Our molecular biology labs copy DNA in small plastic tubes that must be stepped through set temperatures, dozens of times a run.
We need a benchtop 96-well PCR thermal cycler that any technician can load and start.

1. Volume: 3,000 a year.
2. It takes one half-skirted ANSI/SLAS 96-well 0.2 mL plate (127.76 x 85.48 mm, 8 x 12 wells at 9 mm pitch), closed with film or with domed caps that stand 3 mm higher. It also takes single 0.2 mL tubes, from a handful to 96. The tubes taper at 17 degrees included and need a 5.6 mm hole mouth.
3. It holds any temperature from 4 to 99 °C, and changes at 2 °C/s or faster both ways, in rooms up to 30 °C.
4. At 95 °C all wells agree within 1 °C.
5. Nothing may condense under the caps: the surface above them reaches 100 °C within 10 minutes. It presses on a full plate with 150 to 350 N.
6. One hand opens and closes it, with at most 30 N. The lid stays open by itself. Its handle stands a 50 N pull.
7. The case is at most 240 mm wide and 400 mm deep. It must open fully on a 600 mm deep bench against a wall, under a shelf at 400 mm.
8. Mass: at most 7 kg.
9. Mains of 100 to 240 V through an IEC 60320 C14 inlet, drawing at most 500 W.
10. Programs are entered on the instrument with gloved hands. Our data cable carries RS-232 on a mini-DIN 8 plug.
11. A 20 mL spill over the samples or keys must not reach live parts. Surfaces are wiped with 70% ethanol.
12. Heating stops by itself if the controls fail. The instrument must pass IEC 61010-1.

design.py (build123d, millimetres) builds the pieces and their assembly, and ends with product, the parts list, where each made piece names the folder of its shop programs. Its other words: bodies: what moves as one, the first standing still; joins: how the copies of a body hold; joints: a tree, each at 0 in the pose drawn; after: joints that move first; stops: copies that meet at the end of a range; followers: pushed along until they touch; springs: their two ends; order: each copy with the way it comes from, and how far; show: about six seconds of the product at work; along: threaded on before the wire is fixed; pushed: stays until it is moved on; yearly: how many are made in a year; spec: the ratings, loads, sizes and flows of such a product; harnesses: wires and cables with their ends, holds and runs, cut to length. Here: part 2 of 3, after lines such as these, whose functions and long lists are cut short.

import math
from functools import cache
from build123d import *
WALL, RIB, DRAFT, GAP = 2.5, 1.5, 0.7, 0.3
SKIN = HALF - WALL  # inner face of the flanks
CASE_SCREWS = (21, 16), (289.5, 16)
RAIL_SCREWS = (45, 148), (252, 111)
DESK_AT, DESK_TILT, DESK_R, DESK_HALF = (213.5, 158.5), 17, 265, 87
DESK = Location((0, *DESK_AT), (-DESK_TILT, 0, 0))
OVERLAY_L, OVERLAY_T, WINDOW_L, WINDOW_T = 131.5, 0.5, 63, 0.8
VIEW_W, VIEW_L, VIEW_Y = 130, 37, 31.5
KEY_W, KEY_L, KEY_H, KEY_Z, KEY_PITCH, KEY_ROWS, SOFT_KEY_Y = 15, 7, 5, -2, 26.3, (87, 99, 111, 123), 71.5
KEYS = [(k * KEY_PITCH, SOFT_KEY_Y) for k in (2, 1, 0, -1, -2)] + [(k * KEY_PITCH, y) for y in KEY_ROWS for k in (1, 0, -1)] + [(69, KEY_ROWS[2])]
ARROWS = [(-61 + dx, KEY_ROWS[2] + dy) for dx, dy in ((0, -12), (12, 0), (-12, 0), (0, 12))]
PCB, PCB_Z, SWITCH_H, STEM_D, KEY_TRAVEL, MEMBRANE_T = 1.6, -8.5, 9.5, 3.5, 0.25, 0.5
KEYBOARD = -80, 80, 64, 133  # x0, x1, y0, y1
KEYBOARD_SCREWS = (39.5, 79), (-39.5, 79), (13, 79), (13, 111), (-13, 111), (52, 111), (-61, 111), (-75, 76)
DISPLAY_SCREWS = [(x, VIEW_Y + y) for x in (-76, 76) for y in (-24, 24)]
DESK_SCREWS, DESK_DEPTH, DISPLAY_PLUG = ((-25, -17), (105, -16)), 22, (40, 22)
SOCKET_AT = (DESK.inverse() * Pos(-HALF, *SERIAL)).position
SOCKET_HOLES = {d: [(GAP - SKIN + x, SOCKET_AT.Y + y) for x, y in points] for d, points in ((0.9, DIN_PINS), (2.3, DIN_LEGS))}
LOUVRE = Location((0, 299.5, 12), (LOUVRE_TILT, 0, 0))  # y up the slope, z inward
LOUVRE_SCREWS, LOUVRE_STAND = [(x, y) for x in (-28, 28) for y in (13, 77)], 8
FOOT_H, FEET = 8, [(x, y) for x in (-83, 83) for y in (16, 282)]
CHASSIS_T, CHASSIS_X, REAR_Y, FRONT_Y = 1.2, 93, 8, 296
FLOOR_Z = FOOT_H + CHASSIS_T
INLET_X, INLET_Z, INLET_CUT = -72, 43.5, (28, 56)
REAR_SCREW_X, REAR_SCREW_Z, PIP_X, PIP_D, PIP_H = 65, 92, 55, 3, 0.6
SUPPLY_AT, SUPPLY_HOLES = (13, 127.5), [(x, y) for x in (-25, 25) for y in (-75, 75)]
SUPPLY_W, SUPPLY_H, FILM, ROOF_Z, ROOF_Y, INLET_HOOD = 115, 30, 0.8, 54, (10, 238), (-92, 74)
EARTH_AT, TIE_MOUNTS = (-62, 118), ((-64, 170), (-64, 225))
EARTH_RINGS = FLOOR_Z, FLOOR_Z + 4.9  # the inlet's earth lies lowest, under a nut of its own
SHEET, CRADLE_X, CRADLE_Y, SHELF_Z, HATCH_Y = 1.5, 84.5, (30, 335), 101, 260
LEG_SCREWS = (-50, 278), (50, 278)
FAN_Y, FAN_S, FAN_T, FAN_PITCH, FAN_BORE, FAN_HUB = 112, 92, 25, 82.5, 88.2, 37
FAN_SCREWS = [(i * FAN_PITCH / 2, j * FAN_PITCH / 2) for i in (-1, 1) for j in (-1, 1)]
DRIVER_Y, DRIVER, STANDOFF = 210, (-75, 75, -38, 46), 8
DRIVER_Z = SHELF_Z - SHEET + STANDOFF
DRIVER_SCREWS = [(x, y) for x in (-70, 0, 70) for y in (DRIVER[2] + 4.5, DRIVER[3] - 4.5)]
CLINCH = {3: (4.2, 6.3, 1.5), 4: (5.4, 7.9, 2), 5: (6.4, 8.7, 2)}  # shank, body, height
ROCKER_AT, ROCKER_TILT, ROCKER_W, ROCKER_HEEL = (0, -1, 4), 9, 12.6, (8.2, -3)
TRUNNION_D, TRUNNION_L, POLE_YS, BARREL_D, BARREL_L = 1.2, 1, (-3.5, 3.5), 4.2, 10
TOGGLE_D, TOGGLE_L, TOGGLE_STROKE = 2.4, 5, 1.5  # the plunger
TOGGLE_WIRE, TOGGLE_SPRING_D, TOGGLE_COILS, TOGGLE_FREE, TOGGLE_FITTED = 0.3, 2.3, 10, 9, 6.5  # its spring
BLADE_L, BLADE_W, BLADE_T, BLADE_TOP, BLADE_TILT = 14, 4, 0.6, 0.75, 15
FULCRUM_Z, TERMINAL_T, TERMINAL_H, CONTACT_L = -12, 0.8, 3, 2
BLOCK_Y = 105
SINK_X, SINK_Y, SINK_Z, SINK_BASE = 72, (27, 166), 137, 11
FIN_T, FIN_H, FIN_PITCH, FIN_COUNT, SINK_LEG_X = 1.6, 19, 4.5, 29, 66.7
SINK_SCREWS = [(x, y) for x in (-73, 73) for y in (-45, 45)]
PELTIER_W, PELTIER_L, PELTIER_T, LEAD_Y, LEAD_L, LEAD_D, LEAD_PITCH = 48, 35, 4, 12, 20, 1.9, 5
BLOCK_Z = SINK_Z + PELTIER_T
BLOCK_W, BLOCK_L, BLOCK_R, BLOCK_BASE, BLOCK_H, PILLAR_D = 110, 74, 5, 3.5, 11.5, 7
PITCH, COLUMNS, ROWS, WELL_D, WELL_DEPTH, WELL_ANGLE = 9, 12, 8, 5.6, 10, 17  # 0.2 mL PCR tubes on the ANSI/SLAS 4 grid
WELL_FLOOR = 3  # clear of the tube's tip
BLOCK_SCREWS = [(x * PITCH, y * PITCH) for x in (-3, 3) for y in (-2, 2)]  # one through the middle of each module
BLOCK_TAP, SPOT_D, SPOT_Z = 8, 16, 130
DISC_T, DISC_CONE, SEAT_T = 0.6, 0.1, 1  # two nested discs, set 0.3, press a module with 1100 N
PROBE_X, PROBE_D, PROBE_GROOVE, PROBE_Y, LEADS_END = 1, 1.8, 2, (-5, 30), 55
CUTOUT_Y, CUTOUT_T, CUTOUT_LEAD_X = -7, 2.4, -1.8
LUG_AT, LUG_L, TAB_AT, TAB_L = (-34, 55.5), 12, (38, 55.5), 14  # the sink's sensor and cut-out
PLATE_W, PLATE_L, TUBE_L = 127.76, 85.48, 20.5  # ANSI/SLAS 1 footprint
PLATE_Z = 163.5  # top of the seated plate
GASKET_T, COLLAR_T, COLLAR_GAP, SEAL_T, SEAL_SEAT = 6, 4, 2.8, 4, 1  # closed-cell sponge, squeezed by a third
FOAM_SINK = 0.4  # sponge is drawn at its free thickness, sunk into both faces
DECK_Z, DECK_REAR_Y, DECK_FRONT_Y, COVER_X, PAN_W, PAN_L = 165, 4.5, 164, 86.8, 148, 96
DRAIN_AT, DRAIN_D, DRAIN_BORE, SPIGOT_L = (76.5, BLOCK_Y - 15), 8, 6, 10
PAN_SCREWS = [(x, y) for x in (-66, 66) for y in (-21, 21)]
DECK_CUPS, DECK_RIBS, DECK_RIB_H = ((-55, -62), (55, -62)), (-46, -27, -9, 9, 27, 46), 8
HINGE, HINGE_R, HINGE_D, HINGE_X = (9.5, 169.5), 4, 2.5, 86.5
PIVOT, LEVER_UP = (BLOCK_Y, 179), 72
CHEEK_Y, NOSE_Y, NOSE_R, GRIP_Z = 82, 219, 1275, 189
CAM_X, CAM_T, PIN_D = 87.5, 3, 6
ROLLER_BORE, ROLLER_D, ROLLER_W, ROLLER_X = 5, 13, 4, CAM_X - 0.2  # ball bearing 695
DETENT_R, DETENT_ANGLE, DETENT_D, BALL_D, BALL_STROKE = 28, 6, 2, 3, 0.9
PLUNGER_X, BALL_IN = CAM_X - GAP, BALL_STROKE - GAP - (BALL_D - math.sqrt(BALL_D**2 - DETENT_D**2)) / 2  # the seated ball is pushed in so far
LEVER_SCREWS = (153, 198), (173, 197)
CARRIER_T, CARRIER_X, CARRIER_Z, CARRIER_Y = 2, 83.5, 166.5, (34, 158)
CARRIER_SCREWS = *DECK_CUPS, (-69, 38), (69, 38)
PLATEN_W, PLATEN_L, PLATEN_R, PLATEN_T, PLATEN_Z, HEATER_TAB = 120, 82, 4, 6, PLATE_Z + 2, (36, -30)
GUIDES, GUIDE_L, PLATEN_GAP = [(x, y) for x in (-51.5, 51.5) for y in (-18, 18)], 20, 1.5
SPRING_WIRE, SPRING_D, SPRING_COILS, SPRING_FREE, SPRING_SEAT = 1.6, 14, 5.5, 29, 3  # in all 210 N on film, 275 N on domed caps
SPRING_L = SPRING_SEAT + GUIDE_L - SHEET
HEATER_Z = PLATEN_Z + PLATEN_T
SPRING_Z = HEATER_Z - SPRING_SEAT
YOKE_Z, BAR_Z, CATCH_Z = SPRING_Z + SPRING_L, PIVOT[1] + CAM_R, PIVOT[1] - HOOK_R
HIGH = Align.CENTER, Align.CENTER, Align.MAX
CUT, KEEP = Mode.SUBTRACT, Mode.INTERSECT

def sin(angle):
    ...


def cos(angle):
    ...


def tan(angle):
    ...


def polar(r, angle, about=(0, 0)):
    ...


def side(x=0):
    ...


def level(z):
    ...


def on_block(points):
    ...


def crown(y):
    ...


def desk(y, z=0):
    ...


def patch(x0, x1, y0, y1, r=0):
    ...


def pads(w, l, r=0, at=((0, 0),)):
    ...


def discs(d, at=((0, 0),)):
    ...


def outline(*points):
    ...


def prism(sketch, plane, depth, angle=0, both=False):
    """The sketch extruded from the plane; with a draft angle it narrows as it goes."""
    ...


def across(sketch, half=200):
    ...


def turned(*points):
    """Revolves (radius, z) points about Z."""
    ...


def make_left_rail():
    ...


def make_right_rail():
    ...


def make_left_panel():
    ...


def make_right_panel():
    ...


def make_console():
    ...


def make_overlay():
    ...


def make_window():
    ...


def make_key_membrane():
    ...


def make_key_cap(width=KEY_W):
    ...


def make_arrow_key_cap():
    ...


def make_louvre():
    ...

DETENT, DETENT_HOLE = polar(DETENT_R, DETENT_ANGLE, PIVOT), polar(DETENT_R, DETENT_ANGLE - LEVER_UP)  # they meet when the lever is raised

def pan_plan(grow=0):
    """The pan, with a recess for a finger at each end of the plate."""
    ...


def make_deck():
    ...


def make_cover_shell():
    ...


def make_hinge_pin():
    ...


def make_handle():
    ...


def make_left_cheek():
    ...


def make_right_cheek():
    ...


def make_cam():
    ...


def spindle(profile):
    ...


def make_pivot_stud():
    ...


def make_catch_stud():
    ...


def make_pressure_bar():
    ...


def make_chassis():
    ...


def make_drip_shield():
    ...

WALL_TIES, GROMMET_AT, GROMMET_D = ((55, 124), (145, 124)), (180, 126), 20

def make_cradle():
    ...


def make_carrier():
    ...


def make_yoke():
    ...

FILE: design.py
# ---- Thermal stack and platen
def sink_section():
    """The extrusion's corners, (x, z), with its seat at z = 0."""
    root, foot = -SINK_BASE, SHELF_Z - SINK_Z
    half = [(SINK_LEG_X, root), (SINK_LEG_X, foot), (SINK_LEG_X + 11, foot), (SINK_LEG_X + 11, foot + 6), (SINK_LEG_X + 2.5, foot + 6), (SINK_LEG_X + 2.5, root), (SINK_X, root), (SINK_X, 0)]
    fins = [((k - FIN_COUNT // 2) * FIN_PITCH + s * FIN_T / 2, z) for k in range(FIN_COUNT) for s, z in ((-1, root), (-1, root - FIN_H), (1, root - FIN_H), (1, root))]
    return [(-x, z) for x, z in half[::-1]] + fins + half


SINK_TAPS, SINK_TAP_DEPTH = [*PAN_SCREWS, *DECK_CUPS, LUG_AT, TAB_AT], 7
DRAIN_NOTCH = DRAIN_AT[0] + 3, DRAIN_AT[1] - BLOCK_Y


def make_heat_sink():
    with BuildPart() as part:
        add(prism(outline(*sink_section()), Plane.XZ.offset(BLOCK_Y - SINK_Y[0]), SINK_Y[0] - SINK_Y[1]))
        add(prism(discs(3, SINK_TAPS), Plane.XY, -SINK_TAP_DEPTH), mode=CUT)
        add(prism(discs(2.5, SINK_TAPS), Plane.XY, -SINK_TAP_DEPTH - 1.5), mode=CUT)
        add(prism(discs(4, SINK_SCREWS) + discs(SPOT_D, [DRAIN_NOTCH]), level(SHELF_Z - SINK_Z), 6), mode=CUT)
        add(prism(discs(SPOT_D, BLOCK_SCREWS), level(SPOT_Z - SINK_Z), SHELF_Z - SPOT_Z), mode=CUT)
        add(prism(discs(4.5, BLOCK_SCREWS), Plane.XY, -SINK_BASE), mode=CUT)
    return part.part


CONE_DEPTH = (WELL_D - WELL_FLOOR) / 2 / tan(WELL_ANGLE / 2)


def well_radius(depth):
    return WELL_D / 2 - depth * tan(WELL_ANGLE / 2)


def block_plan(grow=0):
    return pads(BLOCK_W + 2 * grow, BLOCK_L + 2 * grow, BLOCK_R + grow)


def make_sample_block():
    necks = [polar(PITCH / 2, 90 * k, p) for p in BLOCK_SCREWS for k in range(4)]
    with BuildPart() as part:
        add(prism(block_plan(), Plane.XY, BLOCK_BASE))
        with BuildSketch():
            add(pads(PITCH, PITCH, at=BLOCK_SCREWS) - discs(PITCH - PILLAR_D, necks))  # a boss between four pillars for each screw
            with GridLocations(PITCH, PITCH, COLUMNS, ROWS):
                Circle(PILLAR_D / 2)
        extrude(amount=BLOCK_H)
        with Locations((0, 0, BLOCK_H)), GridLocations(PITCH, PITCH, COLUMNS, ROWS):
            add(spindle([(WELL_FLOOR / 2, -WELL_DEPTH), (WELL_FLOOR / 2, -CONE_DEPTH), (WELL_D / 2, 0)]), mode=CUT)
        add(prism(discs(4, BLOCK_SCREWS), Plane.XY, BLOCK_TAP), mode=CUT)
        add(prism(discs(3.3, BLOCK_SCREWS), Plane.XY, BLOCK_TAP + 1.5), mode=CUT)
        with BuildSketch(), Locations((PROBE_X, sum(PROBE_Y) / 2)):
            SlotCenterToCenter(PROBE_Y[1] - PROBE_Y[0], PROBE_GROOVE, rotation=90)
        extrude(amount=PROBE_GROOVE, mode=CUT)
    return part.part


def make_platen():
    with BuildPart() as part:
        add(prism(pads(PLATEN_W, PLATEN_L, PLATEN_R) - discs(4, GUIDES), Plane.XY, PLATEN_T))
        add(prism(discs(SPRING_D + 0.4, GUIDES) - discs(SPRING_D - 2 * SPRING_WIRE - 0.4, GUIDES), level(PLATEN_T), -SPRING_SEAT), mode=CUT)
    return part.part


def gasket_slots():
    """The leads lie in these, bedded in the silicone that bonds the gasket to the sink."""
    leads = [(math.copysign(57, x), y + math.copysign(LEAD_Y, x) + s * LEAD_PITCH / 2) for x, y in BLOCK_SCREWS for s in (-1, 1)]
    return [prism(pads(14, LEAD_D, at=leads), Plane.XY, FOAM_SINK + LEAD_D), prism(pads(5, 14, at=[((PROBE_X + CUTOUT_LEAD_X) / 2, 40)]), Plane.XY, FOAM_SINK + 1.2)]


def make_block_gasket():
    """A frame that squares the modules, and a collar that fills the gap between block and pan."""
    with BuildPart() as part:
        add(prism(block_plan(7), Plane.XY, GASKET_T, 1))
        add(prism(block_plan((COLLAR_GAP + COLLAR_T) / 2), level(GASKET_T), FOAM_SINK + PELTIER_T + BLOCK_BASE - GASKET_T, 5))
        add(prism(block_plan((COLLAR_GAP - COLLAR_T) / 2), level(GASKET_T), 3, -1), mode=CUT)
        add(prism(pads(6 * PITCH + PELTIER_W + GAP, 4 * PITCH + PELTIER_L + GAP), Plane.XY, GASKET_T, -1), mode=CUT)
        add(gasket_slots(), mode=CUT)
    return part.part


def seal_flat():
    return pan_plan(SEAL_T) - pan_plan()


def make_cover_seal():
    return prism(seal_flat(), Plane.XY, SEAL_T)


def baffle_flat():
    return patch(-SINK_LEG_X - 2.5, SINK_LEG_X + 2.5, 0, SINK_Z - SHELF_Z - 1, 1)


def make_air_baffle():
    return prism(baffle_flat(), Plane.XY, OVERLAY_T)


def exhaust_flat():
    """A bulkhead behind the sink: air leaves only between the fins, and can't turn back to the fan."""
    top, x = DECK_Z - WALL - GAP, SKIN - 0.5
    with BuildSketch() as sketch:
        add(patch(-x, x, SHELF_Z, top) - patch(-SINK_LEG_X, SINK_LEG_X, SINK_Z - SINK_BASE - FIN_H, SINK_Z - 3))
        add(pads(4, 2 * DECK_RIB_H, at=[(rib, top) for rib in DECK_RIBS]) + patch(-8, 8, 143.5, top), mode=CUT)  # for the deck's ribs and the cover's tail
        add(patch(CRADLE_X, x, 123, 133), mode=CUT)  # for the cover's leads
        fillet(sketch.vertices(), 1)
    return sketch.sketch


def make_exhaust_baffle():
    return prism(exhaust_flat(), Plane.XY, FILM)


def ring(bore, outside, t):
    return turned((bore / 2, 0), (outside / 2, 0), (outside / 2, t), (bore / 2, t))


def make_platen_spring():
    return ring(SPRING_D - 2 * SPRING_WIRE, SPRING_D, SPRING_L)


# ---- Boards
def controller_flat():
    with BuildSketch() as sketch:
        add(patch(*KEYBOARD) + patch(-SKIN + 1.5, 0, SOCKET_AT.Y - 9.5, SOCKET_AT.Y + 9.5))
        fillet(sketch.vertices(), 1)
        add([discs(3.2, KEYBOARD_SCREWS), *[discs(d, at) for d, at in SOCKET_HOLES.items()]], mode=CUT)
    return sketch.sketch


def make_controller_board():
    return prism(controller_flat(), Plane.XY, PCB)


def driver_flat():
    return patch(*DRIVER, 2) - discs(3.2, DRIVER_SCREWS)


def make_driver_board():
    return prism(driver_flat(), Plane.XY, PCB)


# ---- Bought units
TOGGLE_Z = (FULCRUM_Z * cos(BLADE_TILT) + BLADE_TOP + TOGGLE_D / 2) / cos(BLADE_TILT + ROCKER_TILT)  # the plunger's nose rests on the tipped blade
TOGGLE_SEAT = TOGGLE_Z - TOGGLE_D / 2 + TOGGLE_L


def switch_room():
    """The well, whose floor stops the rocker, and a chamber for each pole: the common terminal stands between the fixed contact and a rest."""
    end, floor = BLADE_L / 2 + GAP, FULCRUM_Z - TERMINAL_H
    with BuildSketch() as chamber:
        add(patch(-end, end, floor, 0))
        add([patch(-TERMINAL_T / 2, TERMINAL_T / 2, floor, FULCRUM_Z), discs(TERMINAL_T, [(0, FULCRUM_Z)])], mode=CUT)
        for s in (-1, 1):
            add(Location((0, FULCRUM_Z), -s * BLADE_TILT) * patch(s * (BLADE_L / 2 - CONTACT_L), s * BLADE_L, -TERMINAL_H, BLADE_TOP - BLADE_T), mode=CUT)
    with BuildPart() as part:
        add(prism(pads(19.2, ROCKER_W + 0.4), level(ROCKER_HEEL[1] * cos(ROCKER_TILT) - ROCKER_HEEL[0] * sin(ROCKER_TILT)), 6))
        add(prism(discs(TRUNNION_D + 0.1), Plane.XZ, ROCKER_W / 2 + TRUNNION_L + 0.1, both=True))
        add([prism(chamber.sketch, Plane.XZ.offset(y), BLADE_W / 2 + GAP, both=True) for y in POLE_YS])
    return part.part


def make_power_inlet():
    """Face toward +z; from the top: fuse door, rocker, IEC 60320 C14 inlet."""
    w, h = INLET_CUT
    with BuildPart() as part:
        add(prism(pads(32, 64, 4), Plane.XY, 5))
        fillet(part.edges().group_by(Axis.Z)[-1], 1)
        add(prism(pads(w - 0.3, h - 0.3, 1), Plane.XY, -32))
        for s in (-1, 1):
            add(prism(outline((s * (w / 2 - 1), -CHASSIS_T - 0.05), (s * (w / 2 + 0.6), -CHASSIS_T - 0.05), (s * (w / 2 - 1), -9)), Plane.XZ, 4, both=True))
        add(prism(Pos(0, -19.5) * outline((-12.3, 8.3), (12.3, 8.3), (12.3, -3.3), (7.3, -8.3), (-7.3, -8.3), (-12.3, -3.3)), level(5), -16.5), mode=CUT)
        add(prism(pads(2, 4, at=[(-7, -17.5), (7, -17.5)]), level(-11.5), 12) + prism(pads(2, 4, at=[(0, -21.5)]), level(-11.5), 15))
        add(Pos(ROCKER_AT) * switch_room(), mode=CUT)
        add(prism(pads(27, 37, 1, [(0, 9)]) - pads(26, 36, 0.5, [(0, 9)]) + pads(12, 2.5, at=[(0, 26)]) + pads(9, 3.5, at=[(0, 16.5)]), level(5), -1), mode=CUT)
        add(prism(pads(0.8, 4.8, at=[(-8, -12), (0, -12), (8, -12)]), level(-32), -8))
    return part.part


def make_rocker():
    """A barrel for each pole guides a plunger and seats its spring."""
    (x, z), poles = ROCKER_HEEL, [(0, y) for y in POLE_YS]
    with BuildPart() as part:
        add(prism(outline((-8.8, 3.2), (0, 1.8), (8.8, 3.2), (x, z), (-x, z)), Plane.XZ, ROCKER_W / 2, both=True))
        add(prism(discs(TRUNNION_D), Plane.XZ, ROCKER_W / 2 + TRUNNION_L, both=True))
        add(prism(discs(BARREL_D, poles), Plane.XY, -BARREL_L))
        add(prism(discs(TOGGLE_D + 0.1, poles), level(TOGGLE_SEAT + TOGGLE_FITTED), -BARREL_L), mode=CUT)
    return part.part


def make_rocker_plunger():
    """The centre of its round nose is the origin."""
    with BuildPart() as part:
        Sphere(TOGGLE_D / 2)
        add(prism(discs(TOGGLE_D), Plane.XY, TOGGLE_SEAT - TOGGLE_Z))
    return part.part


def make_rocker_spring():
    return ring(TOGGLE_SPRING_D - 2 * TOGGLE_WIRE, TOGGLE_SPRING_D, TOGGLE_FITTED)


def make_contact_blade():
    """A see-saw; its groove rocks on the common terminal's round edge, about y."""
    with BuildPart() as part:
        add(prism(pads(BLADE_L, BLADE_W), level(BLADE_TOP), -BLADE_T))
        add(prism(discs(TERMINAL_T + 0.1, [(0, -0.05)]), Plane.XZ, BLADE_W / 2, both=True), mode=CUT)
    return part.part


def make_fuse_flag():
    return prism(pads(9, 3.5), Plane.XY, 0.8)


TERMINAL_XS, TERMINAL_Y, TERMINAL_Z = [-26.25 + 9.5 * k for k in range(9)], 99, 19.5


def make_power_supply():
    with BuildPart() as part:
        add(prism(patch(-SUPPLY_W / 2, SUPPLY_W / 2, -107.5, 90.5), Plane.XY, SUPPLY_H) + prism(pads(SUPPLY_W, 215), Plane.XY, 1.5))
        add(prism(patch(-31, 54.5, 90.5, 105.5), Plane.XY, TERMINAL_Z - 2.5))
        add(prism(pads(1.5, 15, at=[(-31 + 9.5 * k, 98) for k in range(10)]), Plane.XY, 25))
        add(prism(discs(6.6, [(x, TERMINAL_Y) for x in TERMINAL_XS]), Plane.XY, TERMINAL_Z))
        for d in (60, 46, 32):
            add(Pos(0, -69.5, 29) * ring(d - 8, d, 1), mode=CUT)
        add(prism(discs(4, SUPPLY_HOLES), Plane.XY, 4), mode=CUT)
    return part.part


def make_fan_frame():
    """The outlet face lies on z = 0; air goes up."""
    with BuildPart() as part:
        add([prism(pads(FAN_S, FAN_S, 4) - discs(4.3, FAN_SCREWS), level(z), -4) for z in (0, 4 - FAN_T)])
        add(prism(discs(8, FAN_SCREWS) - discs(4.3, FAN_SCREWS), Plane.XY, -FAN_T))
        Cylinder(FAN_S / 2 - 0.2, FAN_T, align=HIGH)
        Cylinder(FAN_BORE / 2, FAN_T, align=HIGH, mode=CUT)
        add(prism(discs(FAN_HUB) + pads(FAN_S - 2, 4) + pads(4, FAN_S - 2), Plane.XY, -3))
    return part.part


def make_fan_rotor():
    with BuildPart() as part:
        Cylinder(FAN_HUB / 2, FAN_T - 4)
        with PolarLocations(0, 7):
            add(Pos(28, 0) * Rot(40, 0, 0) * prism(pads(25, 20, 3), Plane.XY, 0.6, both=True))
    return part.part


def make_peltier():
    with BuildPart() as part:
        add(prism(pads(PELTIER_W, PELTIER_L) - discs(4.7), Plane.XY, PELTIER_T))
        add(prism(discs(LEAD_D, [(LEAD_Y + s * LEAD_PITCH / 2, 1) for s in (-1, 1)]), side(PELTIER_W / 2), LEAD_L))
    return part.part


def twin_lead(x, *points):
    """Two fine leads along the (y, z) points, and on over the sink."""
    way = [*points, (LEADS_END, 0.3)]
    return Pos(x, 0) * across(outline(*way, *[(y, z + 0.9) for y, z in way[::-1]]), 0.85)


def make_block_sensor():
    """Potted in the block's groove, with the first 25 mm of its leads."""
    z = PELTIER_T + PROBE_GROOVE / 2
    with BuildPart() as part:
        add(prism(discs(PROBE_D, [(PROBE_X, z + 0.05)]), Plane.XZ, 5, both=True))
        add(twin_lead(PROBE_X, (4, z - 0.4), (PROBE_Y[1] - 0.5, z - 0.4), (PROBE_Y[1] + 2.5, 0.3)))
    return part.part


def make_block_cutout():
    """Bimetal switch between the modules; a sponge pad presses it up against the block."""
    with BuildPart() as part:
        add(prism(patch(-2.7, 2.7, CUTOUT_Y - 13.5, CUTOUT_Y, 0.5), level(PELTIER_T), -CUTOUT_T))
        add(twin_lead(CUTOUT_LEAD_X, (CUTOUT_Y - 1, 2.4), (CUTOUT_Y + 4, 0.3)))
    return part.part


def make_cutout_pad():
    return prism(patch(-2.5, 2.5, CUTOUT_Y - 13, CUTOUT_Y - 1), Plane.XY, 2.4)


def make_sink_cutout():
    with BuildPart() as part:
        add(prism(patch(-TAB_L, 3, -5, 5) - discs(3.6), Plane.XY, 0.8))
        add(prism(patch(-TAB_L, -4, -5, 5), Plane.XY, 4.5))
    return part.part


def make_sink_sensor():
    with BuildPart() as part:
        add(prism(discs(6.5) + patch(0, LUG_L, -1.8, 1.8) - discs(3.2), Plane.XY, 0.8))
        add(prism(patch(5, LUG_L, -1.8, 1.8), Plane.XY, 3.6))
    return part.part


def make_foil_heater():
    with BuildPart() as part:
        add(prism(pads(86, PLATEN_L - 6, 3), Plane.XY, 1))
        add(prism(pads(12, 12, 2, [HEATER_TAB]) + pads(18, 8, 2), Plane.XY, 4))  # lead patch; sensor and cut-out
    return part.part


def make_display():
    with BuildPart() as part:
        add(prism(pads(160, 56, 1) - discs(3.2, [(x, y - VIEW_Y) for x, y in DISPLAY_SCREWS]), Plane.XY, -PCB))
        add(prism(pads(142, 48), Plane.XY, -PCB_Z - WALL - 0.2))
        add(prism(pads(14, 4.5, at=[DISPLAY_PLUG]), level(-PCB), -4))
    return part.part


def make_key_switch():
    return prism(pads(6, 6), Plane.XY, 3.5) - prism(discs(STEM_D + 0.1), level(2 - KEY_TRAVEL), 3)


def make_key_stem():
    return prism(discs(STEM_D), level(2), SWITCH_H - 2)


def make_serial_socket():
    """Mini-DIN 8, its mouth toward -x; it hangs under the controller board."""
    with BuildPart() as part:
        add(prism(patch(-7, 7, -7, PCB_Z - PCB - SOCKET_AT.Z), side(WALL + GAP), 13))
        add(prism(discs(12.4), side(), 4))
        add(Pos(-SOCKET_AT) * prism(discs(0.7, SOCKET_HOLES[0.9]) + pads(2, 0.4, at=SOCKET_HOLES[2.3]), level(PCB_Z - PCB), 3))
        add(prism(discs(9.9) - discs(8.3) + discs(1, [(-2.3, 2), (0, 2), (2.3, 2), (-2.6, 0), (0.6, 0), (2.6, 0), (-1.3, -2), (1.3, -2)]), side(), 8), mode=CUT)
    return part.part


def make_pcr_plate():
    """Half-skirted and sealed with film; the top is z = 0."""
    mouth = BLOCK_Z + BLOCK_H - PLATE_Z
    tube = turned((0, -TUBE_L), (well_radius(TUBE_L + mouth), -TUBE_L), (well_radius(-1.3), mouth + 1.3), (well_radius(-1.3), -1), (0, -1))
    with BuildPart() as part:
        add(prism(pads(PLATE_W, PLATE_L, 3), Plane.XY, -8))
        add(prism(pads(PLATE_W - 2, PLATE_L - 2, 2), level(-1), -8), mode=CUT)
        with GridLocations(PITCH, PITCH, COLUMNS, ROWS):
            add(tube)
    return part.part


def make_rating_label():
    return prism(pads(51, 74, 4), Plane.XY, 0.15)


def make_tamper_seal():
    with BuildPart() as part:
        add(prism(pads(11, 5, 2.4), Plane.XY, 2.2))
        fillet(part.edges().group_by(Axis.Z)[-1], 1.8)
    return part.part


def make_tie_mount():
    with BuildPart() as part:
        add(prism(pads(19, 19, 2), Plane.XY, 1) + prism(pads(5, 10), Plane.XY, 4))
        add(prism(pads(5, 4), level(1), 1.8), mode=CUT)
    return part.part


def make_grommet():
    return ring(15, 25, 2) + ring(15, GROMMET_D, -SHEET) + Pos(0, 0, -SHEET) * ring(15, 25, -2)


def make_edge_strip():
    """Along z; the sheet's edge lies at y = 0 and the sheet toward +y."""
    return prism(patch(-1.75, 1.75, -1.2, 3.5, 0.8) - patch(-SHEET / 2, SHEET / 2, 0, 4), Plane.XY, 28, both=True)


def make_foot():
    return turned((1.65, 0), (7.5, 0), (6.25, -FOOT_H), (3.4, -FOOT_H), (3.4, -2.2), (1.65, -2.2))


def make_screw(d, length):
    """Pan head with a cross recess."""
    head, high = {3: (5.6, 2.4), 4: (8, 3.1)}.get(d, (1.9 * d, 0.83 * d))
    point = (0.1 * d, 0.8 * d) if d % 1 else (0.38 * d, 0.12 * d)
    with BuildPart() as part:
        add(spindle([(point[0], -length), (d / 2, point[1] - length), (d / 2, 0), (head / 2, 0), (head / 2, high / 2), (0.31 * head, high)]))
        add(prism(pads(head / 2, d / 5) + pads(d / 5, head / 2), level(high), -high / 2), mode=CUT)
    return part.part


def socket_screw(profile, key):
    with BuildPart() as part:
        add(spindle(profile))
        with BuildSketch(level(profile[-1][1])):
            RegularPolygon(key / 2, 6, major_radius=False)
        extrude(amount=-2, mode=CUT)
    return part.part


def make_guide_screw():
    return socket_screw([(2, -5), (2, 0), (2.5, 0), (2.5, GUIDE_L), (4.5, GUIDE_L), (4.5, GUIDE_L + 4)], 2.5)


def make_block_screw():
    return socket_screw([(1.55, -20), (2, -19.5), (2, 0), (3.5, 0), (3.5, 4)], 3)


def make_disc_spring():
    return turned((2.1, 0), (6, DISC_CONE), (6, DISC_CONE + DISC_T), (2.1, DISC_T))


def make_fan_screw():
    return make_nut(4, 7, 2.8) + spindle([(1.55, -30), (2, -29.5), (2, 2.8)])


def make_roller():
    """A ball bearing's outer ring, with its shields."""
    return ring(11, ROLLER_D, ROLLER_W) + Pos(0, 0, 0.3) * ring(7.8, 12, ROLLER_W - 0.6)


def make_plunger():
    """Its nose is at z = 0."""
    return turned((0, -12), (2.5, -12), (2.5, 0), (BALL_D / 2 + 0.05, 0), (BALL_D / 2 + 0.05, -7), (0, -7)) - prism(pads(6, 0.8), level(-12), 0.9)


def make_detent_ball():
    with BuildPart() as part, Locations((0, 0, BALL_STROKE - BALL_D / 2)):
        Sphere(BALL_D / 2)
    return part.part


def make_nut(d, flats, high):
    with BuildPart() as part:
        with BuildSketch():
            RegularPolygon(flats / 2, 6, major_radius=False)
            Circle(d / 2, mode=CUT)
        extrude(amount=high)
    return part.part


def make_clinch_nut(d):
    shank, body, high = CLINCH[d]
    return ring(d, body, high) + ring(d, shank, -0.9)


def make_e_clip(groove, outside):
    return prism(discs(outside) - discs(groove) - patch(0, outside, -0.4 * groove, 0.4 * groove), Plane.XY, 0.7)


# ---- Places
SIDES = -1, 1
BENCH = Rot(0, 0, 90)  # it stands with its rear toward +x
DOWN, REARWARD = Rot(180, 0, 0), Rot(90, 0, 0)
LEVER = Pos(0, *PIVOT) * Rot(LEVER_UP, 0, 0) * Pos(0, -PIVOT[0], -PIVOT[1])
INLET = Pos(INLET_X, REAR_Y, INLET_Z) * REARWARD
ROCKER = INLET * Location(ROCKER_AT, (0, -ROCKER_TILT, 0))
TOGGLES = [ROCKER * Pos(0, y) for y in POLE_YS]
BLADES = [INLET * Pos(ROCKER_AT) * Location((0, y, FULCRUM_Z), (0, BLADE_TILT, 0)) for y in POLE_YS]
PELTIERS = [Pos(x, y, SINK_Z) * Rot(0, 0, 180 * (x < 0)) for x, y in on_block(BLOCK_SCREWS)]
DISC_Z = SPOT_Z - SEAT_T - DISC_CONE - 2 * DISC_T
ROLLERS = (BLOCK_Y, CATCH_Z), (BLOCK_Y, BAR_Z)


def outward(x, *points):
    """On both flanks, z pointing out; the right flank first."""
    return [Location((s * x, y, z), (0, 90 * s, 0)) for s in SIDES for y, z in points]


def at(z, points, turn=Rot()):
    return [Pos(x, y, z) * turn for x, y in points]


if __name__ == "__main__":
    m3x6, m3x8, m4x5, m4x8 = (make_screw(*size) for size in ((3, 6), (3, 8), (4, 5), (4, 8)))
    clinch_m3, clinch_m4 = make_clinch_nut(3), make_clinch_nut(4)
    rollers = [place for point in ROLLERS for place in outward(ROLLER_X, point)]
    desk_screws = [desk(*p) for p in DESK_SCREWS]
    driver_screws = [(x, DRIVER_Y + y) for x, y in DRIVER_SCREWS]
    rear_screws = [Pos(s * REAR_SCREW_X, REAR_Y, REAR_SCREW_Z) * REARWARD for s in SIDES]
    copies = lambda piece, places, frame=Pos(), turn=Pos(): [BENCH * frame * place * turn * piece for place in places]
    assembly = Compound(children=[
        BENCH * Pos(0, 0, FOOT_H) * make_chassis(),  # Chassis-1
        *copies(clinch_m3, at(FLOOR_Z, FEET) + at(FOOT_H, LEG_SCREWS, DOWN)),  # Floor nut
        *copies(clinch_m4, outward(CHASSIS_X - CHASSIS_T, *CASE_SCREWS), turn=DOWN),  # Case nut
        BENCH * Pos(*EARTH_AT, FOOT_H) * prism(discs(4), Plane.XY, 12),  # Earth stud-1
        *copies(ring(4.1, 7.6, 0.9), [Pos(*EARTH_AT, z + 0.8) for z in EARTH_RINGS]),  # Earth washer
        *copies(make_nut(4, 7, 3.2), [Pos(*EARTH_AT, z + 1.7) for z in EARTH_RINGS]),  # Earth nut
        *copies(make_tie_mount(), at(FLOOR_Z, TIE_MOUNTS)),  # Tie mount
        *copies(make_foot(), at(FOOT_H, FEET)),  # Foot
        *copies(m3x6, at(FOOT_H - 2.2, FEET, DOWN)),  # Foot screw
        BENCH * INLET * make_power_inlet(),  # Power inlet-1
        BENCH * ROCKER * make_rocker(),  # Rocker-1
        *copies(make_rocker_spring(), TOGGLES, turn=Pos(0, 0, TOGGLE_SEAT)),  # Rocker spring
        *copies(make_rocker_plunger(), TOGGLES, turn=Pos(0, 0, TOGGLE_Z)),  # Rocker plunger
        *copies(make_contact_blade(), BLADES),  # Contact blade
        BENCH * INLET * Pos(0, 16.5, 4) * make_fuse_flag(),  # Fuse flag-1
        *copies(make_rating_label(), at(52, [(-19.5, REAR_Y), (32, REAR_Y)], REARWARD)),  # Rating label
        BENCH * Pos(*SUPPLY_AT, FLOOR_Z) * make_power_supply(),  # Power supply-1
        *copies(ring(4.3, 9, 0.8), at(FOOT_H, SUPPLY_HOLES, DOWN), Pos(SUPPLY_AT)),  # Supply washer
        *copies(m4x5, at(FOOT_H - 0.8, SUPPLY_HOLES, DOWN), Pos(SUPPLY_AT)),  # Supply screw
        BENCH * Pos(SUPPLY_AT[0], 0, ROOF_Z) * make_drip_shield(),  # Drip shield-1
        BENCH * Pos(0, 0, SHELF_Z - SHEET) * make_cradle(),  # Cradle-1
        *copies(clinch_m3, outward(CRADLE_X - SHEET, *RAIL_SCREWS, *desk_screws), turn=DOWN),  # Wall nut
        *copies(clinch_m4, rear_screws, turn=Pos(0, 0, -CHASSIS_T - SHEET) * DOWN),  # Rear nut
        *copies(ring(3, CLINCH[3][0], STANDOFF), at(SHELF_Z - SHEET, driver_screws)),  # Standoff
        BENCH * outward(CRADLE_X, GROMMET_AT)[1] * make_grommet(),  # Grommet-1

        *copies(make_edge_strip(), [Pos(CRADLE_X - SHEET / 2, CRADLE_Y[0], 132), Location((12, HATCH_Y, SHELF_Z - SHEET / 2), (0, 90, 180))]),  # Edge strip
        *copies(make_catch_stud(), outward(CRADLE_X, (BLOCK_Y, CATCH_Z))),  # Catch stud
        *copies(ring(ROLLER_BORE, 7.6, ROLLER_W), rollers),  # Roller race
        *copies(make_roller(), rollers),  # Roller
        *copies(make_e_clip(4, 9), rollers, turn=Pos(0, 0, ROLLER_W)),  # Roller clip
        *copies(m4x8, rear_screws),  # Rear screw
        *copies(make_screw(3, 5), at(FLOOR_Z + SHEET, LEG_SCREWS)),  # Leg screw
        BENCH * LOUVRE * make_louvre(),  # Louvre-1
        *copies(make_screw(2.9, 9.5), at(LOUVRE_STAND + SHEET, LOUVRE_SCREWS), LOUVRE),  # Louvre screw
        BENCH * Pos(0, FAN_Y, SHELF_Z - SHEET) * make_fan_frame(),  # Fan frame-1
        BENCH * Pos(0, FAN_Y, SHELF_Z - SHEET - 13.9) * make_fan_rotor(),  # Fan rotor-1
        *copies(clinch_m4, at(SHELF_Z, FAN_SCREWS), Pos(0, FAN_Y)),  # Fan nut
        *copies(make_fan_screw(), at(SHELF_Z - SHEET - FAN_T, FAN_SCREWS, DOWN), Pos(0, FAN_Y)),  # Fan screw
        BENCH * Pos(0, BLOCK_Y, SINK_Z) * make_heat_sink(),  # Heat sink-1
        *copies(m4x8, at(SHELF_Z - SHEET, on_block(SINK_SCREWS), DOWN)),  # Sink screw
        BENCH * Pos(0, SINK_Y[1] + OVERLAY_T, SHELF_Z) * REARWARD * make_air_baffle(),  # Air baffle-1
        BENCH * Pos(0, SINK_Y[0], 0) * REARWARD * make_exhaust_baffle(),  # Exhaust baffle-1
        *copies(make_peltier(), PELTIERS),  # Peltier module
        BENCH * Pos(0, BLOCK_Y, SINK_Z - FOAM_SINK) * make_block_gasket(),  # Block gasket-1
        BENCH * Pos(0, BLOCK_Y, BLOCK_Z) * make_sample_block(),  # Sample block-1
        BENCH * Pos(0, BLOCK_Y, SINK_Z) * make_block_sensor(),  # Block sensor-1
        BENCH * Pos(0, BLOCK_Y, SINK_Z) * make_block_cutout(),  # Block cutout-1
        BENCH * Pos(0, BLOCK_Y, SINK_Z - FOAM_SINK) * make_cutout_pad(),  # Cutout pad-1
        *copies(ring(4.3, 12, SEAT_T), at(SPOT_Z - SEAT_T, on_block(BLOCK_SCREWS))),  # Block washer
        *copies(make_disc_spring(), at(DISC_Z + DISC_T, on_block(BLOCK_SCREWS)) + at(DISC_Z, on_block(BLOCK_SCREWS))),  # Disc spring
        *copies(make_block_screw(), at(DISC_Z, on_block(BLOCK_SCREWS), DOWN)),  # Block screw
        *copies(make_sink_sensor(), at(SINK_Z, on_block([LUG_AT]))),  # Sink sensor
        *copies(make_sink_cutout(), at(SINK_Z, on_block([TAB_AT]))),  # Sink cutout
        *copies(m3x6, at(SINK_Z + 0.8, on_block([LUG_AT, TAB_AT]))),  # Sensor screw
        BENCH * make_deck(),  # Deck-1
        BENCH * Pos(*DRAIN_AT, FOOT_H - 1) * ring(DRAIN_BORE, DRAIN_D, BLOCK_Z - FOOT_H),  # Drain tube-1
        *copies(ring(3.2, 7, 0.5), at(BLOCK_Z + BLOCK_BASE, on_block(PAN_SCREWS))),  # Sealing washer
        *copies(make_screw(3, 14), at(BLOCK_Z + BLOCK_BASE + 0.5, on_block(PAN_SCREWS))),  # Pan screw
        *copies(m3x8, at(SINK_Z + WALL, on_block(DECK_CUPS))),  # Deck screw
        BENCH * Pos(70, DECK_REAR_Y, 163) * REARWARD * make_tamper_seal(),  # Tamper seal-1
        BENCH * Pos(0, DRIVER_Y, DRIVER_Z) * make_driver_board(),  # Driver board-1
        *copies(m3x6, at(DRIVER_Z + PCB, driver_screws)),  # Driver screw
        BENCH * Pos(0, BLOCK_Y, PLATE_Z) * make_pcr_plate(),  # PCR plate-1
        BENCH * make_cover_shell(),  # Cover shell-1
        BENCH * Pos(0, *HINGE) * make_hinge_pin(),  # Hinge pin-1
        BENCH * Pos(0, 0, CARRIER_Z) * make_carrier(),  # Carrier-1
        *copies(make_screw(3.9, 13), at(CARRIER_Z, on_block(CARRIER_SCREWS), DOWN)),  # Carrier screw
        BENCH * Pos(0, BLOCK_Y, CARRIER_Z - SEAL_T + FOAM_SINK) * make_cover_seal(),  # Cover seal-1
        *copies(make_pivot_stud(), outward(CARRIER_X, PIVOT)),  # Pivot stud
        *copies(make_clinch_nut(5), outward(CARRIER_X - CARRIER_T, DETENT), turn=DOWN),  # Plunger nut
        *copies(make_plunger(), outward(PLUNGER_X, DETENT)),  # Ball plunger
        *copies(make_detent_ball(), outward(PLUNGER_X - BALL_IN, DETENT)),  # Detent ball
        *copies(ring(6.4, 12, 0.5), outward(CAM_X + CAM_T, PIVOT)),  # Wave washer
        *copies(make_e_clip(5, 11), outward(CAM_X + CAM_T + 0.55, PIVOT)),  # Pivot clip
        BENCH * Pos(0, BLOCK_Y, PLATEN_Z) * make_platen(),  # Platen-1
        BENCH * Pos(0, BLOCK_Y, HEATER_Z) * make_foil_heater(),  # Foil heater-1
        *copies(make_platen_spring(), at(SPRING_Z, on_block(GUIDES))),  # Platen spring
        *copies(make_guide_screw(), at(HEATER_Z, on_block(GUIDES))),  # Guide screw
        BENCH * Pos(0, BLOCK_Y, YOKE_Z) * make_yoke(),  # Yoke-1
        BENCH * Location((0, BLOCK_Y, BAR_Z), (0, 90, 0)) * make_pressure_bar(),  # Pressure bar-1
        *copies(make_cam(), [Pos(x, *PIVOT) * side().location for x in (-CAM_X - CAM_T, CAM_X)], LEVER),  # Cam
        BENCH * LEVER * make_left_cheek(),  # Left cheek-1
        BENCH * LEVER * make_right_cheek(),  # Right cheek-1
        BENCH * LEVER * make_handle(),  # Handle-1
        *copies(make_screw(2.9, 16), outward(CAM_X - WALL, *LEVER_SCREWS), LEVER, DOWN),  # Lever screw
        BENCH * DESK * make_console(),  # Console-1
        BENCH * DESK * Pos(0, 0, -OVERLAY_T) * make_overlay(),  # Overlay-1
        BENCH * DESK * make_window(),  # Window-1
        BENCH * DESK * Pos(0, 0, -WALL - MEMBRANE_T) * make_key_membrane(),  # Key membrane-1
        BENCH * DESK * Pos(0, VIEW_Y, PCB_Z) * make_display(),  # Display-1
        BENCH * DESK * Pos(0, 0, PCB_Z - PCB) * make_controller_board(),  # Controller board-1
        *copies(make_screw(2.9, 8), at(PCB_Z - PCB, [*KEYBOARD_SCREWS, *DISPLAY_SCREWS], DOWN), DESK),  # Board screw
        *copies(make_key_switch(), at(PCB_Z, KEYS + ARROWS), DESK),  # Key switch
        *copies(make_key_stem(), at(PCB_Z, KEYS + ARROWS), DESK),  # Key stem
        *copies(make_key_cap(), at(KEY_Z, KEYS), DESK),  # Key cap
        *copies(make_arrow_key_cap(), at(KEY_Z, ARROWS), DESK),  # Arrow key cap
        BENCH * DESK * Pos(SOCKET_AT) * make_serial_socket(),  # Serial socket-1
        *copies(m3x8, outward(DESK_HALF - 0.17, *desk_screws)),  # Console screw
        BENCH * make_left_rail(),  # Left rail-1
        BENCH * make_right_rail(),  # Right rail-1
        *copies(m3x8, outward(CRADLE_X + WALL, *RAIL_SCREWS)),  # Rail screw
        BENCH * make_left_panel(),  # Left panel-1
        BENCH * make_right_panel(),  # Right panel-1
        *copies(m4x8, outward(CHASSIS_X + WALL, *CASE_SCREWS)),  # Case screw
    ])


def each(name, first, last=None):
    """The copies 1 to first, or first to last."""
    return [f"{name}-{k}" for k in (range(first, last + 1) if last else range(1, first + 1))]


def made(material, finish, *names, **more):
    return {name: {"folder": name.lower().replace(" ", "_"), "material": material, "finish": finish, **more} for name in names}


def stock(size, *names, **more):
    return {name: {"bought": size, **more} for name in names}


def unit(name, sold_as, material, finish, grams, **more):
    return {name: {"bought": sold_as, "material": material, "finish": finish, "grams": grams, **more}}


def thread(d, points, z0, z1, male=False):
    return [{"male": male, "d": d, "pitch": {3: 0.5, 4: 0.7, 5: 0.8}[d], "from": [x, y, z0], "to": [x, y, z1]} for x, y in points]


def spot(x, y, z):
    """A point or a way of the case, as it stands on the bench."""
    return -y, x, z


def put(names, way=(0, 0, 1), travel=25):
    return {"put": [names] if isinstance(names, str) else names, "from": way, "travel": travel}


def both_sides(name, count, way=1, travel=20):
    return [put(each(name, count), spot(-way, 0, 0), travel), put(each(name, count + 1, 2 * count), spot(way, 0, 0), travel)]


def fit_rollers(first):
    return [step for k, s in enumerate(SIDES, first) for step in (put([f"Roller race-{k}", f"Roller-{k}"], spot(s, 0, 0)), put(f"Roller clip-{k}", (0, 0, s), 10))]


def joint(name, kind, on, place, axis, span=None, **more):
    return {"name": name, "type": kind, "on": on, "moves": name, "at": spot(*place), "axis": axis, **({"range": span} if span else {}), **more}


def on_desk(x, y, z):
    return tuple((DESK * Pos(x, y, z)).position)


def on_toggle(k, z):
    return tuple((TOGGLES[k - 1] * Pos(0, 0, z)).position)


def driver(ref):
    return {"board": "Driver board-1", "ref": ref, "keyed": "numbered sleeve"}


def lead(name, copy, place, out, row, pitch, ref, run, wires, cover=None, **more):
    """A unit's own leads, plugged into the driver board."""
    ends = {"unit": {"on": copy, "by": "lead", "at": spot(*place), "out": out, "row": row, "pitch": pitch}, "plug": driver(ref)}
    via = ["unit", *run, "plug"]
    return {"name": name, "after": "Driver screw-6", "ends": ends, "runs": [{"via": via, "cover": cover} if cover else via],
            "wires": [[net, f"unit.{k}", f"plug.{k}", *size] for k, (net, *size) in enumerate(wires, 1)], **more}


def peltier_leads(k, length):
    (x, y, z), s = (PELTIERS[k] * Pos(PELTIER_W / 2 + LEAD_L, LEAD_Y, 1)).position, SIDES[k // 2]
    return lead(f"Peltier leads {k + 1}", f"Peltier module-{k + 1}", (x, y, z), spot(s, 0, 0), FRONT, LEAD_PITCH, f"J{k + 2}", [length, spot(79 * s, y + 13, 132), spot(78 * s, 168, 133)],
                [(net, f"AWG20 silicone {colour}", 5.5) for net, colour in zip(PELTIER_NETS[k], ("black", "red"))])


def tie(copy, place, along, **more):
    return {"tie": copy, "at": spot(*place), "along": along, **more}


def terminals(first, count):
    x = SUPPLY_AT[0] + sum(TERMINAL_XS[first:first + count]) / count
    return {"on": "Power supply-1", "by": "fork", "at": spot(x, SUPPLY_AT[1] + TERMINAL_Y, FLOOR_Z + TERMINAL_Z), "out": FRONT, "row": LEFT, "pitch": 9.5}


def earth_ring(k, out):
    return {"on": "Earth stud-1", "by": "ring M4", "at": spot(*EARTH_AT, EARTH_RINGS[k]), "out": out}


def act(name, moves, span, grip, place, by, curve):
    return {"act": name, "joint": moves, "from": span[0], "to": span[1], "grip": grip, "at": spot(*place), "hold": "Chassis-1", "by": by, "curve": curve, "source": "worked"}


UP, BELOW, LEFT, RIGHT, FRONT, REAR = (0, 0, 1), (0, 0, -1), spot(1, 0, 0), spot(-1, 0, 0), spot(0, 1, 0), spot(0, -1, 0)
DESK_UP, DESK_DOWN = spot(0, *polar(1, 90 - DESK_TILT)), spot(0, *polar(-1, 90 - DESK_TILT))
GRIP = tuple((LEVER * Pos(0, *crown(NOSE_Y - 8))).position)
CAPS = each("Key cap", len(KEYS)) + each("Arrow key cap", len(ARROWS))
SWITCHES, STEMS = each("Key switch", len(CAPS)), each("Key stem", len(CAPS))
CASE, GREY, DARK, PALE = "PC-ABS V0", "#8f8e87 plastic", "#706f68 plastic", "#bdbbb0 plastic"
ENTRY = ("filtered power entry module, IEC C14, 250 V 10 A, two fuses T8A, snap-in, two-pole switch 5 N, "
         f"with compression springs {TOGGLE_WIRE} x {TOGGLE_SPRING_D} x {TOGGLE_FREE}, free length {TOGGLE_FREE}, {TOGGLE_COILS} active coils, 1.03 N/mm")
POLES, ROCKER_ON = (1, 2), 2 * ROCKER_TILT
CLICK = [*each("Rocker spring", 2), *[[f"Rocker plunger-{k}", f"Contact blade-{k}"] for k in POLES]]
FAN, TACT = "ball-bearing DC fan 92 mm, 24 V 3 W, 87 m3/h", "tactile key switch 6 mm, long stem, SMD, 1.6 N"
LINK = "+5V", "GND", "DUTY", "COOL", "HEAT", "COVER", "ADC_CS", "ADC_DATA", "ADC_CLK", "GND"
DISPLAY_BUS = "+5V", "GND", "MOSI", "SCK", "LCD_CS", "LCD_A0"
PELTIER_NETS = ("LOAD1", "MID1"), ("MID2", "LOAD2"), ("LOAD3", "MID3"), ("MID4", "LOAD4")  # two in series on each bridge, a fuse between them
INLET_TABS = {"on": "Power inlet-1", "by": "spade 4.8", "at": spot(INLET_X, REAR_Y + 40, INLET_Z - 12), "out": FRONT, "row": LEFT, "pitch": 16}
PLUNGER = "ball plunger M5 x 12, slot, steel, 6 to 12 N"
CLAMP = [*each("Platen spring", 4), ["Roller-3", "Cam-1"], ["Roller-1", "Cam-1"], ["Detent ball-1", "Cam-1"], ["Wave washer-1", "Cam-1"]]

product = {
    "name": "96-well thermal cycler",
    "yearly": 3000,
    "pieces": {
        **made(CASE, GREY, "Left panel", "Right panel", "Louvre"),
        **made(CASE, DARK, "Left rail", "Right rail", "Left cheek", "Right cheek", "Handle"),
        **made(CASE, PALE, "Console"),
        **made("PC V0", PALE, "Cover shell"),
        **made("PBT-GF30 V0", PALE, "Deck"),
        **made("ABS", "#dcdad2 plastic", "Key cap", "Arrow key cap"),
        **made("PC", "#686d6e plastic", "Overlay", "Air baffle"),
        **made("PC", "clear", "Window"),
        **made("PC V0", "black plastic", "Exhaust baffle", "Drip shield"),
        **made("rubber EPDM", "black rubber", "Key membrane"),
        **made("aluminium 5052-H32", "aluminium", "Chassis"),
        **made("galvanised steel DX51D", "zinc steel", "Cradle"),
        **made("structural steel S355", "zinc steel", "Carrier", "Yoke"),
        **made("steel C45", "nickel", "Cam"),
        **made("stainless steel 303", "stainless steel", "Pressure bar"),
        **made("stainless steel 304", "stainless steel", "Pivot stud", "Catch stud", set=True),
        **made("stainless spring steel 301", "stainless steel", "Hinge pin"),
        **made("aluminium 6063-T6", "aluminium", "Heat sink"),
        **made("aluminium 6061-T6", "aluminium", "Sample block", "Platen"),
        **made("stainless steel 304", "stainless steel", "Platen spring"),
        **made("foam", "dark grey foam", "Block gasket", "Cover seal"),  # closed-cell silicone sponge
        **made("FR4", "green", "Controller board", "Driver board"),
        **stock("CLINCH M3", "Floor nut", "Wall nut"),
        **stock("CLINCH M4", "Case nut", "Rear nut", "Fan nut"),
        **stock("CLINCH M5", "Plunger nut"),
        **stock("STUD M4x12", "Earth stud"),
        **stock("STANDOFF M3x8", "Standoff"),
        **stock("ISO4032 M4", "Earth nut"),
        **stock("BEARING 695", "Roller race", "Roller"),
        **stock("ISO7045 M3x5", "Leg screw"),
        **stock("ISO7045 M3x6", "Foot screw", "Sensor screw", "Driver screw"),
        **stock("ISO7045 M3x8", "Deck screw", "Console screw", "Rail screw"),
        **stock("ISO7045 M3x14", "Pan screw", finish="stainless steel"),
        **stock("ISO4762 M4x20", "Block screw", finish="stainless steel"),
        **stock("ISO7045 M4x5", "Supply screw"),
        **stock("ISO7045 M4x8", "Rear screw", "Sink screw", "Case screw"),
        **stock("TAPPING 2.9x8", "Board screw"),
        **stock("TAPPING 2.9x9.5", "Louvre screw"),
        **stock("TAPPING 2.9x16", "Lever screw"),
        **stock("TAPPING 3.9x13", "Carrier screw"),
        **stock("ISO4017 M4x30", "Fan screw"),
        **stock("ISO7089 M4", "Supply washer"),
        **stock("NYLON M3", "Sealing washer"),
        **stock("DIN6799 5", "Pivot clip", flexible=True),
        **stock("DIN6799 4", "Roller clip", flexible=True),
        **unit("Block washer", "large or penny washer ISO7093 M4, 12 x 1, zinc steel", "zinc steel", "zinc steel", 0.8),
        **unit("Disc spring", "disc spring DIN 2093, 12 x 4.2 x 0.6, 1.0 free, 557 N at 0.7", "spring steel 51CrV4", "phosphated, dark grey", 0.5, flexible=True),
        **unit("Ball plunger", PLUNGER, "mild steel", "blackened steel", 1.4, threads=thread(5, [(0, 0)], -12, 0, True)),
        **unit("Detent ball", PLUNGER, "hardened steel", "steel", 0.11),
        **unit("Guide screw", "precision shoulder screw 5 x 20, thread M4 x 5", "stainless steel", "stainless steel", 5, threads=thread(4, [(0, 0)], 0, -5, True)),
        **unit("Wave washer", "single-wave spring washer 6.4 x 12 x 0.3, 1.1 free, 40 N at 0.55", "spring steel", "steel", 0.2),
        **unit("Earth washer", "spring lock washer M4, DIN 127 B, 4.1 x 7.6 x 0.9", "zinc steel", "zinc steel", 0.2),
        **unit("Grommet", "rubber grommet for a 20 mm hole, 20 x 15, 1.5 mm panel", "rubber", "black rubber", 1.9, flexible=True),
        **unit("Edge strip", "adhesive-lined nylon grommet strip for 1.5 mm sheet, 56 long", "pa6", "black plastic", 0.6),
        **unit("Drain tube", "silicone tube 6 x 8, 133 long", "silicone", "white rubber", 3.4),
        **unit("Cutout pad", "self-adhesive silicone sponge pad 12 x 5 x 2.4", "foam", "dark grey foam", 0.05),
        **unit("Foot", "rubber foot 15 x 8, screw hole M3, 5 kg", "rubber", "black rubber", 1.6),
        **unit("Power inlet", ENTRY, "pa6", "black plastic", 85),
        **unit("Rocker", ENTRY, "pa6", "black plastic", 1.5),
        **unit("Rocker spring", ENTRY, "spring steel", "steel", 0.04),
        **unit("Rocker plunger", ENTRY, "pa6", "white plastic", 0.02),
        **unit("Contact blade", ENTRY, "copper", "silver", 0.3),
        **unit("Fuse flag", ENTRY, "pa6", "#8a1c22 plastic", 0.03),
        **unit("Power supply", "universal-input power supply, 100-240 V to 24 V 350 W, cased", "aluminium", "aluminium", 760, threads=thread(4, SUPPLY_HOLES, 0, 4)),
        **unit("Fan frame", FAN, "pbt", "black plastic", 50),
        **unit("Fan rotor", FAN, "pbt", "black plastic", 34),
        **unit("Peltier module", "Peltier module 48 x 35 x 4, centre hole, 12 V 66 W, for cycling, edge-sealed, graphite faced", "alumina", "white ceramic", 25),
        **unit("Block sensor", "NTC thermistor probe 100k, 1.8 x 10, with leads", "stainless steel", "stainless steel", 1),
        **unit("Block cutout", "bimetal thermal cut-out 13.5 x 5.4 x 2.4, opens at 120 C, 2 A, with leads", "pbt", "white plastic", 1),
        **unit("Sink sensor", "NTC thermistor 10k in ring lug M3, with leads", "brass", "tin", 1),
        **unit("Sink cutout", "bimetal thermal cut-out with screw tab, opens at 85 C, 1 A, with leads", "pbt", "black plastic", 2),
        **unit("Foil heater", "foil heater 86 x 76, 24 V 50 W, with thermistor and 130 C thermal cut-out", "polyimide", "#b5651d plastic", 11),
        **unit("Display", "graphic LCD module 240 x 64, serial, backlit, 5 V 0.8 W", "glass", "#6f9a3c plastic", 95),
        **unit("Key switch", TACT, "pa6", "black plastic", 0.25),
        **unit("Key stem", TACT, "pom", "black plastic", 0.1),
        **unit("Serial socket", "mini-DIN 8 socket, right-angle, raised", "pbt", "black plastic", 5),
        **unit("Rating label", "self-adhesive polyester label 51 x 74", "PET", "#c9cbc8 plastic", 0.7),
        **unit("Tie mount", "self-adhesive cable tie mount 19 x 19", "pa6", "white plastic", 0.6),
        **unit("Tamper seal", "adhesive tamper seal 11 x 5", "TPU", "white plastic", 0.1),
        **unit("PCR plate", "96-well PCR plate 0.2 mL, half skirt, sealed", "PP", "white plastic", 25),
    },
    "bodies": {
        "frame": ["Chassis-1"],
        "cover": ["Cover shell-1", "Carrier-1", "Cover seal-1", *each("Carrier screw", 4),
                  *[c for n in ("Pivot stud", "Wave washer", "Pivot clip", "Plunger nut", "Ball plunger") for c in each(n, 2)]],
        "lever": ["Handle-1", "Left cheek-1", "Right cheek-1", *each("Cam", 2), *each("Lever screw", 4)],
        "yoke": ["Yoke-1", "Pressure bar-1", *each("Roller race", 3, 4), *each("Roller clip", 3, 4), *each("Platen spring", 4)],
        "platen": ["Platen-1", "Foil heater-1", *each("Guide screw", 4)],
        "plate": ["PCR plate-1"],
        "rocker": ["Rocker-1", *each("Rocker spring", 2)],
        **{f"plunger {k}": [f"Rocker plunger-{k}"] for k in POLES},
        **{f"blade {k}": [f"Contact blade-{k}"] for k in POLES},
        "fan": ["Fan rotor-1"],
        **{f"roller {k}": [f"Roller-{k}"] for k in range(1, 5)},
        **{f"detent {k}": [f"Detent ball-{k}"] for k in (1, 2)},
        **{f"key {k}": pair for k, pair in enumerate(zip(CAPS, STEMS), 1)},
    },
    "joins": [
        *[[c, "Chassis-1", "press"] for c in (*each("Floor nut", 6), *each("Case nut", 4), "Earth stud-1")],
        *[[c, "Cradle-1", "press"] for c in (*each("Wall nut", 8), *each("Rear nut", 2), *each("Fan nut", 4), *each("Standoff", 6))],
        *[[c, "Carrier-1", "press"] for c in each("Plunger nut", 2)],
        *[[cap, stem, "press"] for cap, stem in zip(CAPS, STEMS)],
        *[[c, "Controller board-1", "solder"] for c in (*SWITCHES, "Serial socket-1")],
        *[[c, "Chassis-1", "glue"] for c in each("Rating label", 2) + each("Tie mount", 2)],
        *[[f"{a}-1", f"{b}-1", "glue"] for a, b in (("Overlay", "Console"), ("Window", "Overlay"), ("Air baffle", "Heat sink"), ("Block sensor", "Sample block"),
                                                   ("Block cutout", "Sample block"), ("Foil heater", "Platen"), ("Cover seal", "Carrier"), ("Tamper seal", "Deck"),
                                                   ("Key membrane", "Console"), ("Exhaust baffle", "Heat sink"), ("Drip shield", "Power supply"), ("Cutout pad", "Block cutout"),
                                                   ("Block gasket", "Heat sink"))],
        *[[c, "Cradle-1", "glue"] for c in each("Edge strip", 2)],
        *[[c, "Block gasket-1", "glue"] for c in (*each("Peltier module", 4), "Block sensor-1", "Block cutout-1")],  # RTV silicone round the leads
        *[[c, "Platen-1", "glue"] for c in each("Guide screw", 4)], *[[c, "Sample block-1", "glue"] for c in each("Block screw", 4)],  # thread lock
        *[[f"Ball plunger-{k}", f"Plunger nut-{k}", "glue"] for k in (1, 2)],  # thread lock
        *[[f"{stud}-{k}", sheet, "stake"] for stud, sheet in (("Catch stud", "Cradle-1"), ("Pivot stud", "Carrier-1")) for k in (1, 2)],
        *[[f"Roller {name}-{k}", shaft, how] for name, how in (("race", "press"), ("clip", "snap"))
          for k, shaft in enumerate((*each("Catch stud", 2), "Pressure bar-1", "Pressure bar-1"), 1)],
        *[[*pair, "snap"] for pair in zip(each("Pivot clip", 2), each("Pivot stud", 2))],
        ["Power inlet-1", "Chassis-1", "snap"], ["Grommet-1", "Cradle-1", "snap"], ["Drain tube-1", "Deck-1", "press"],
    ],
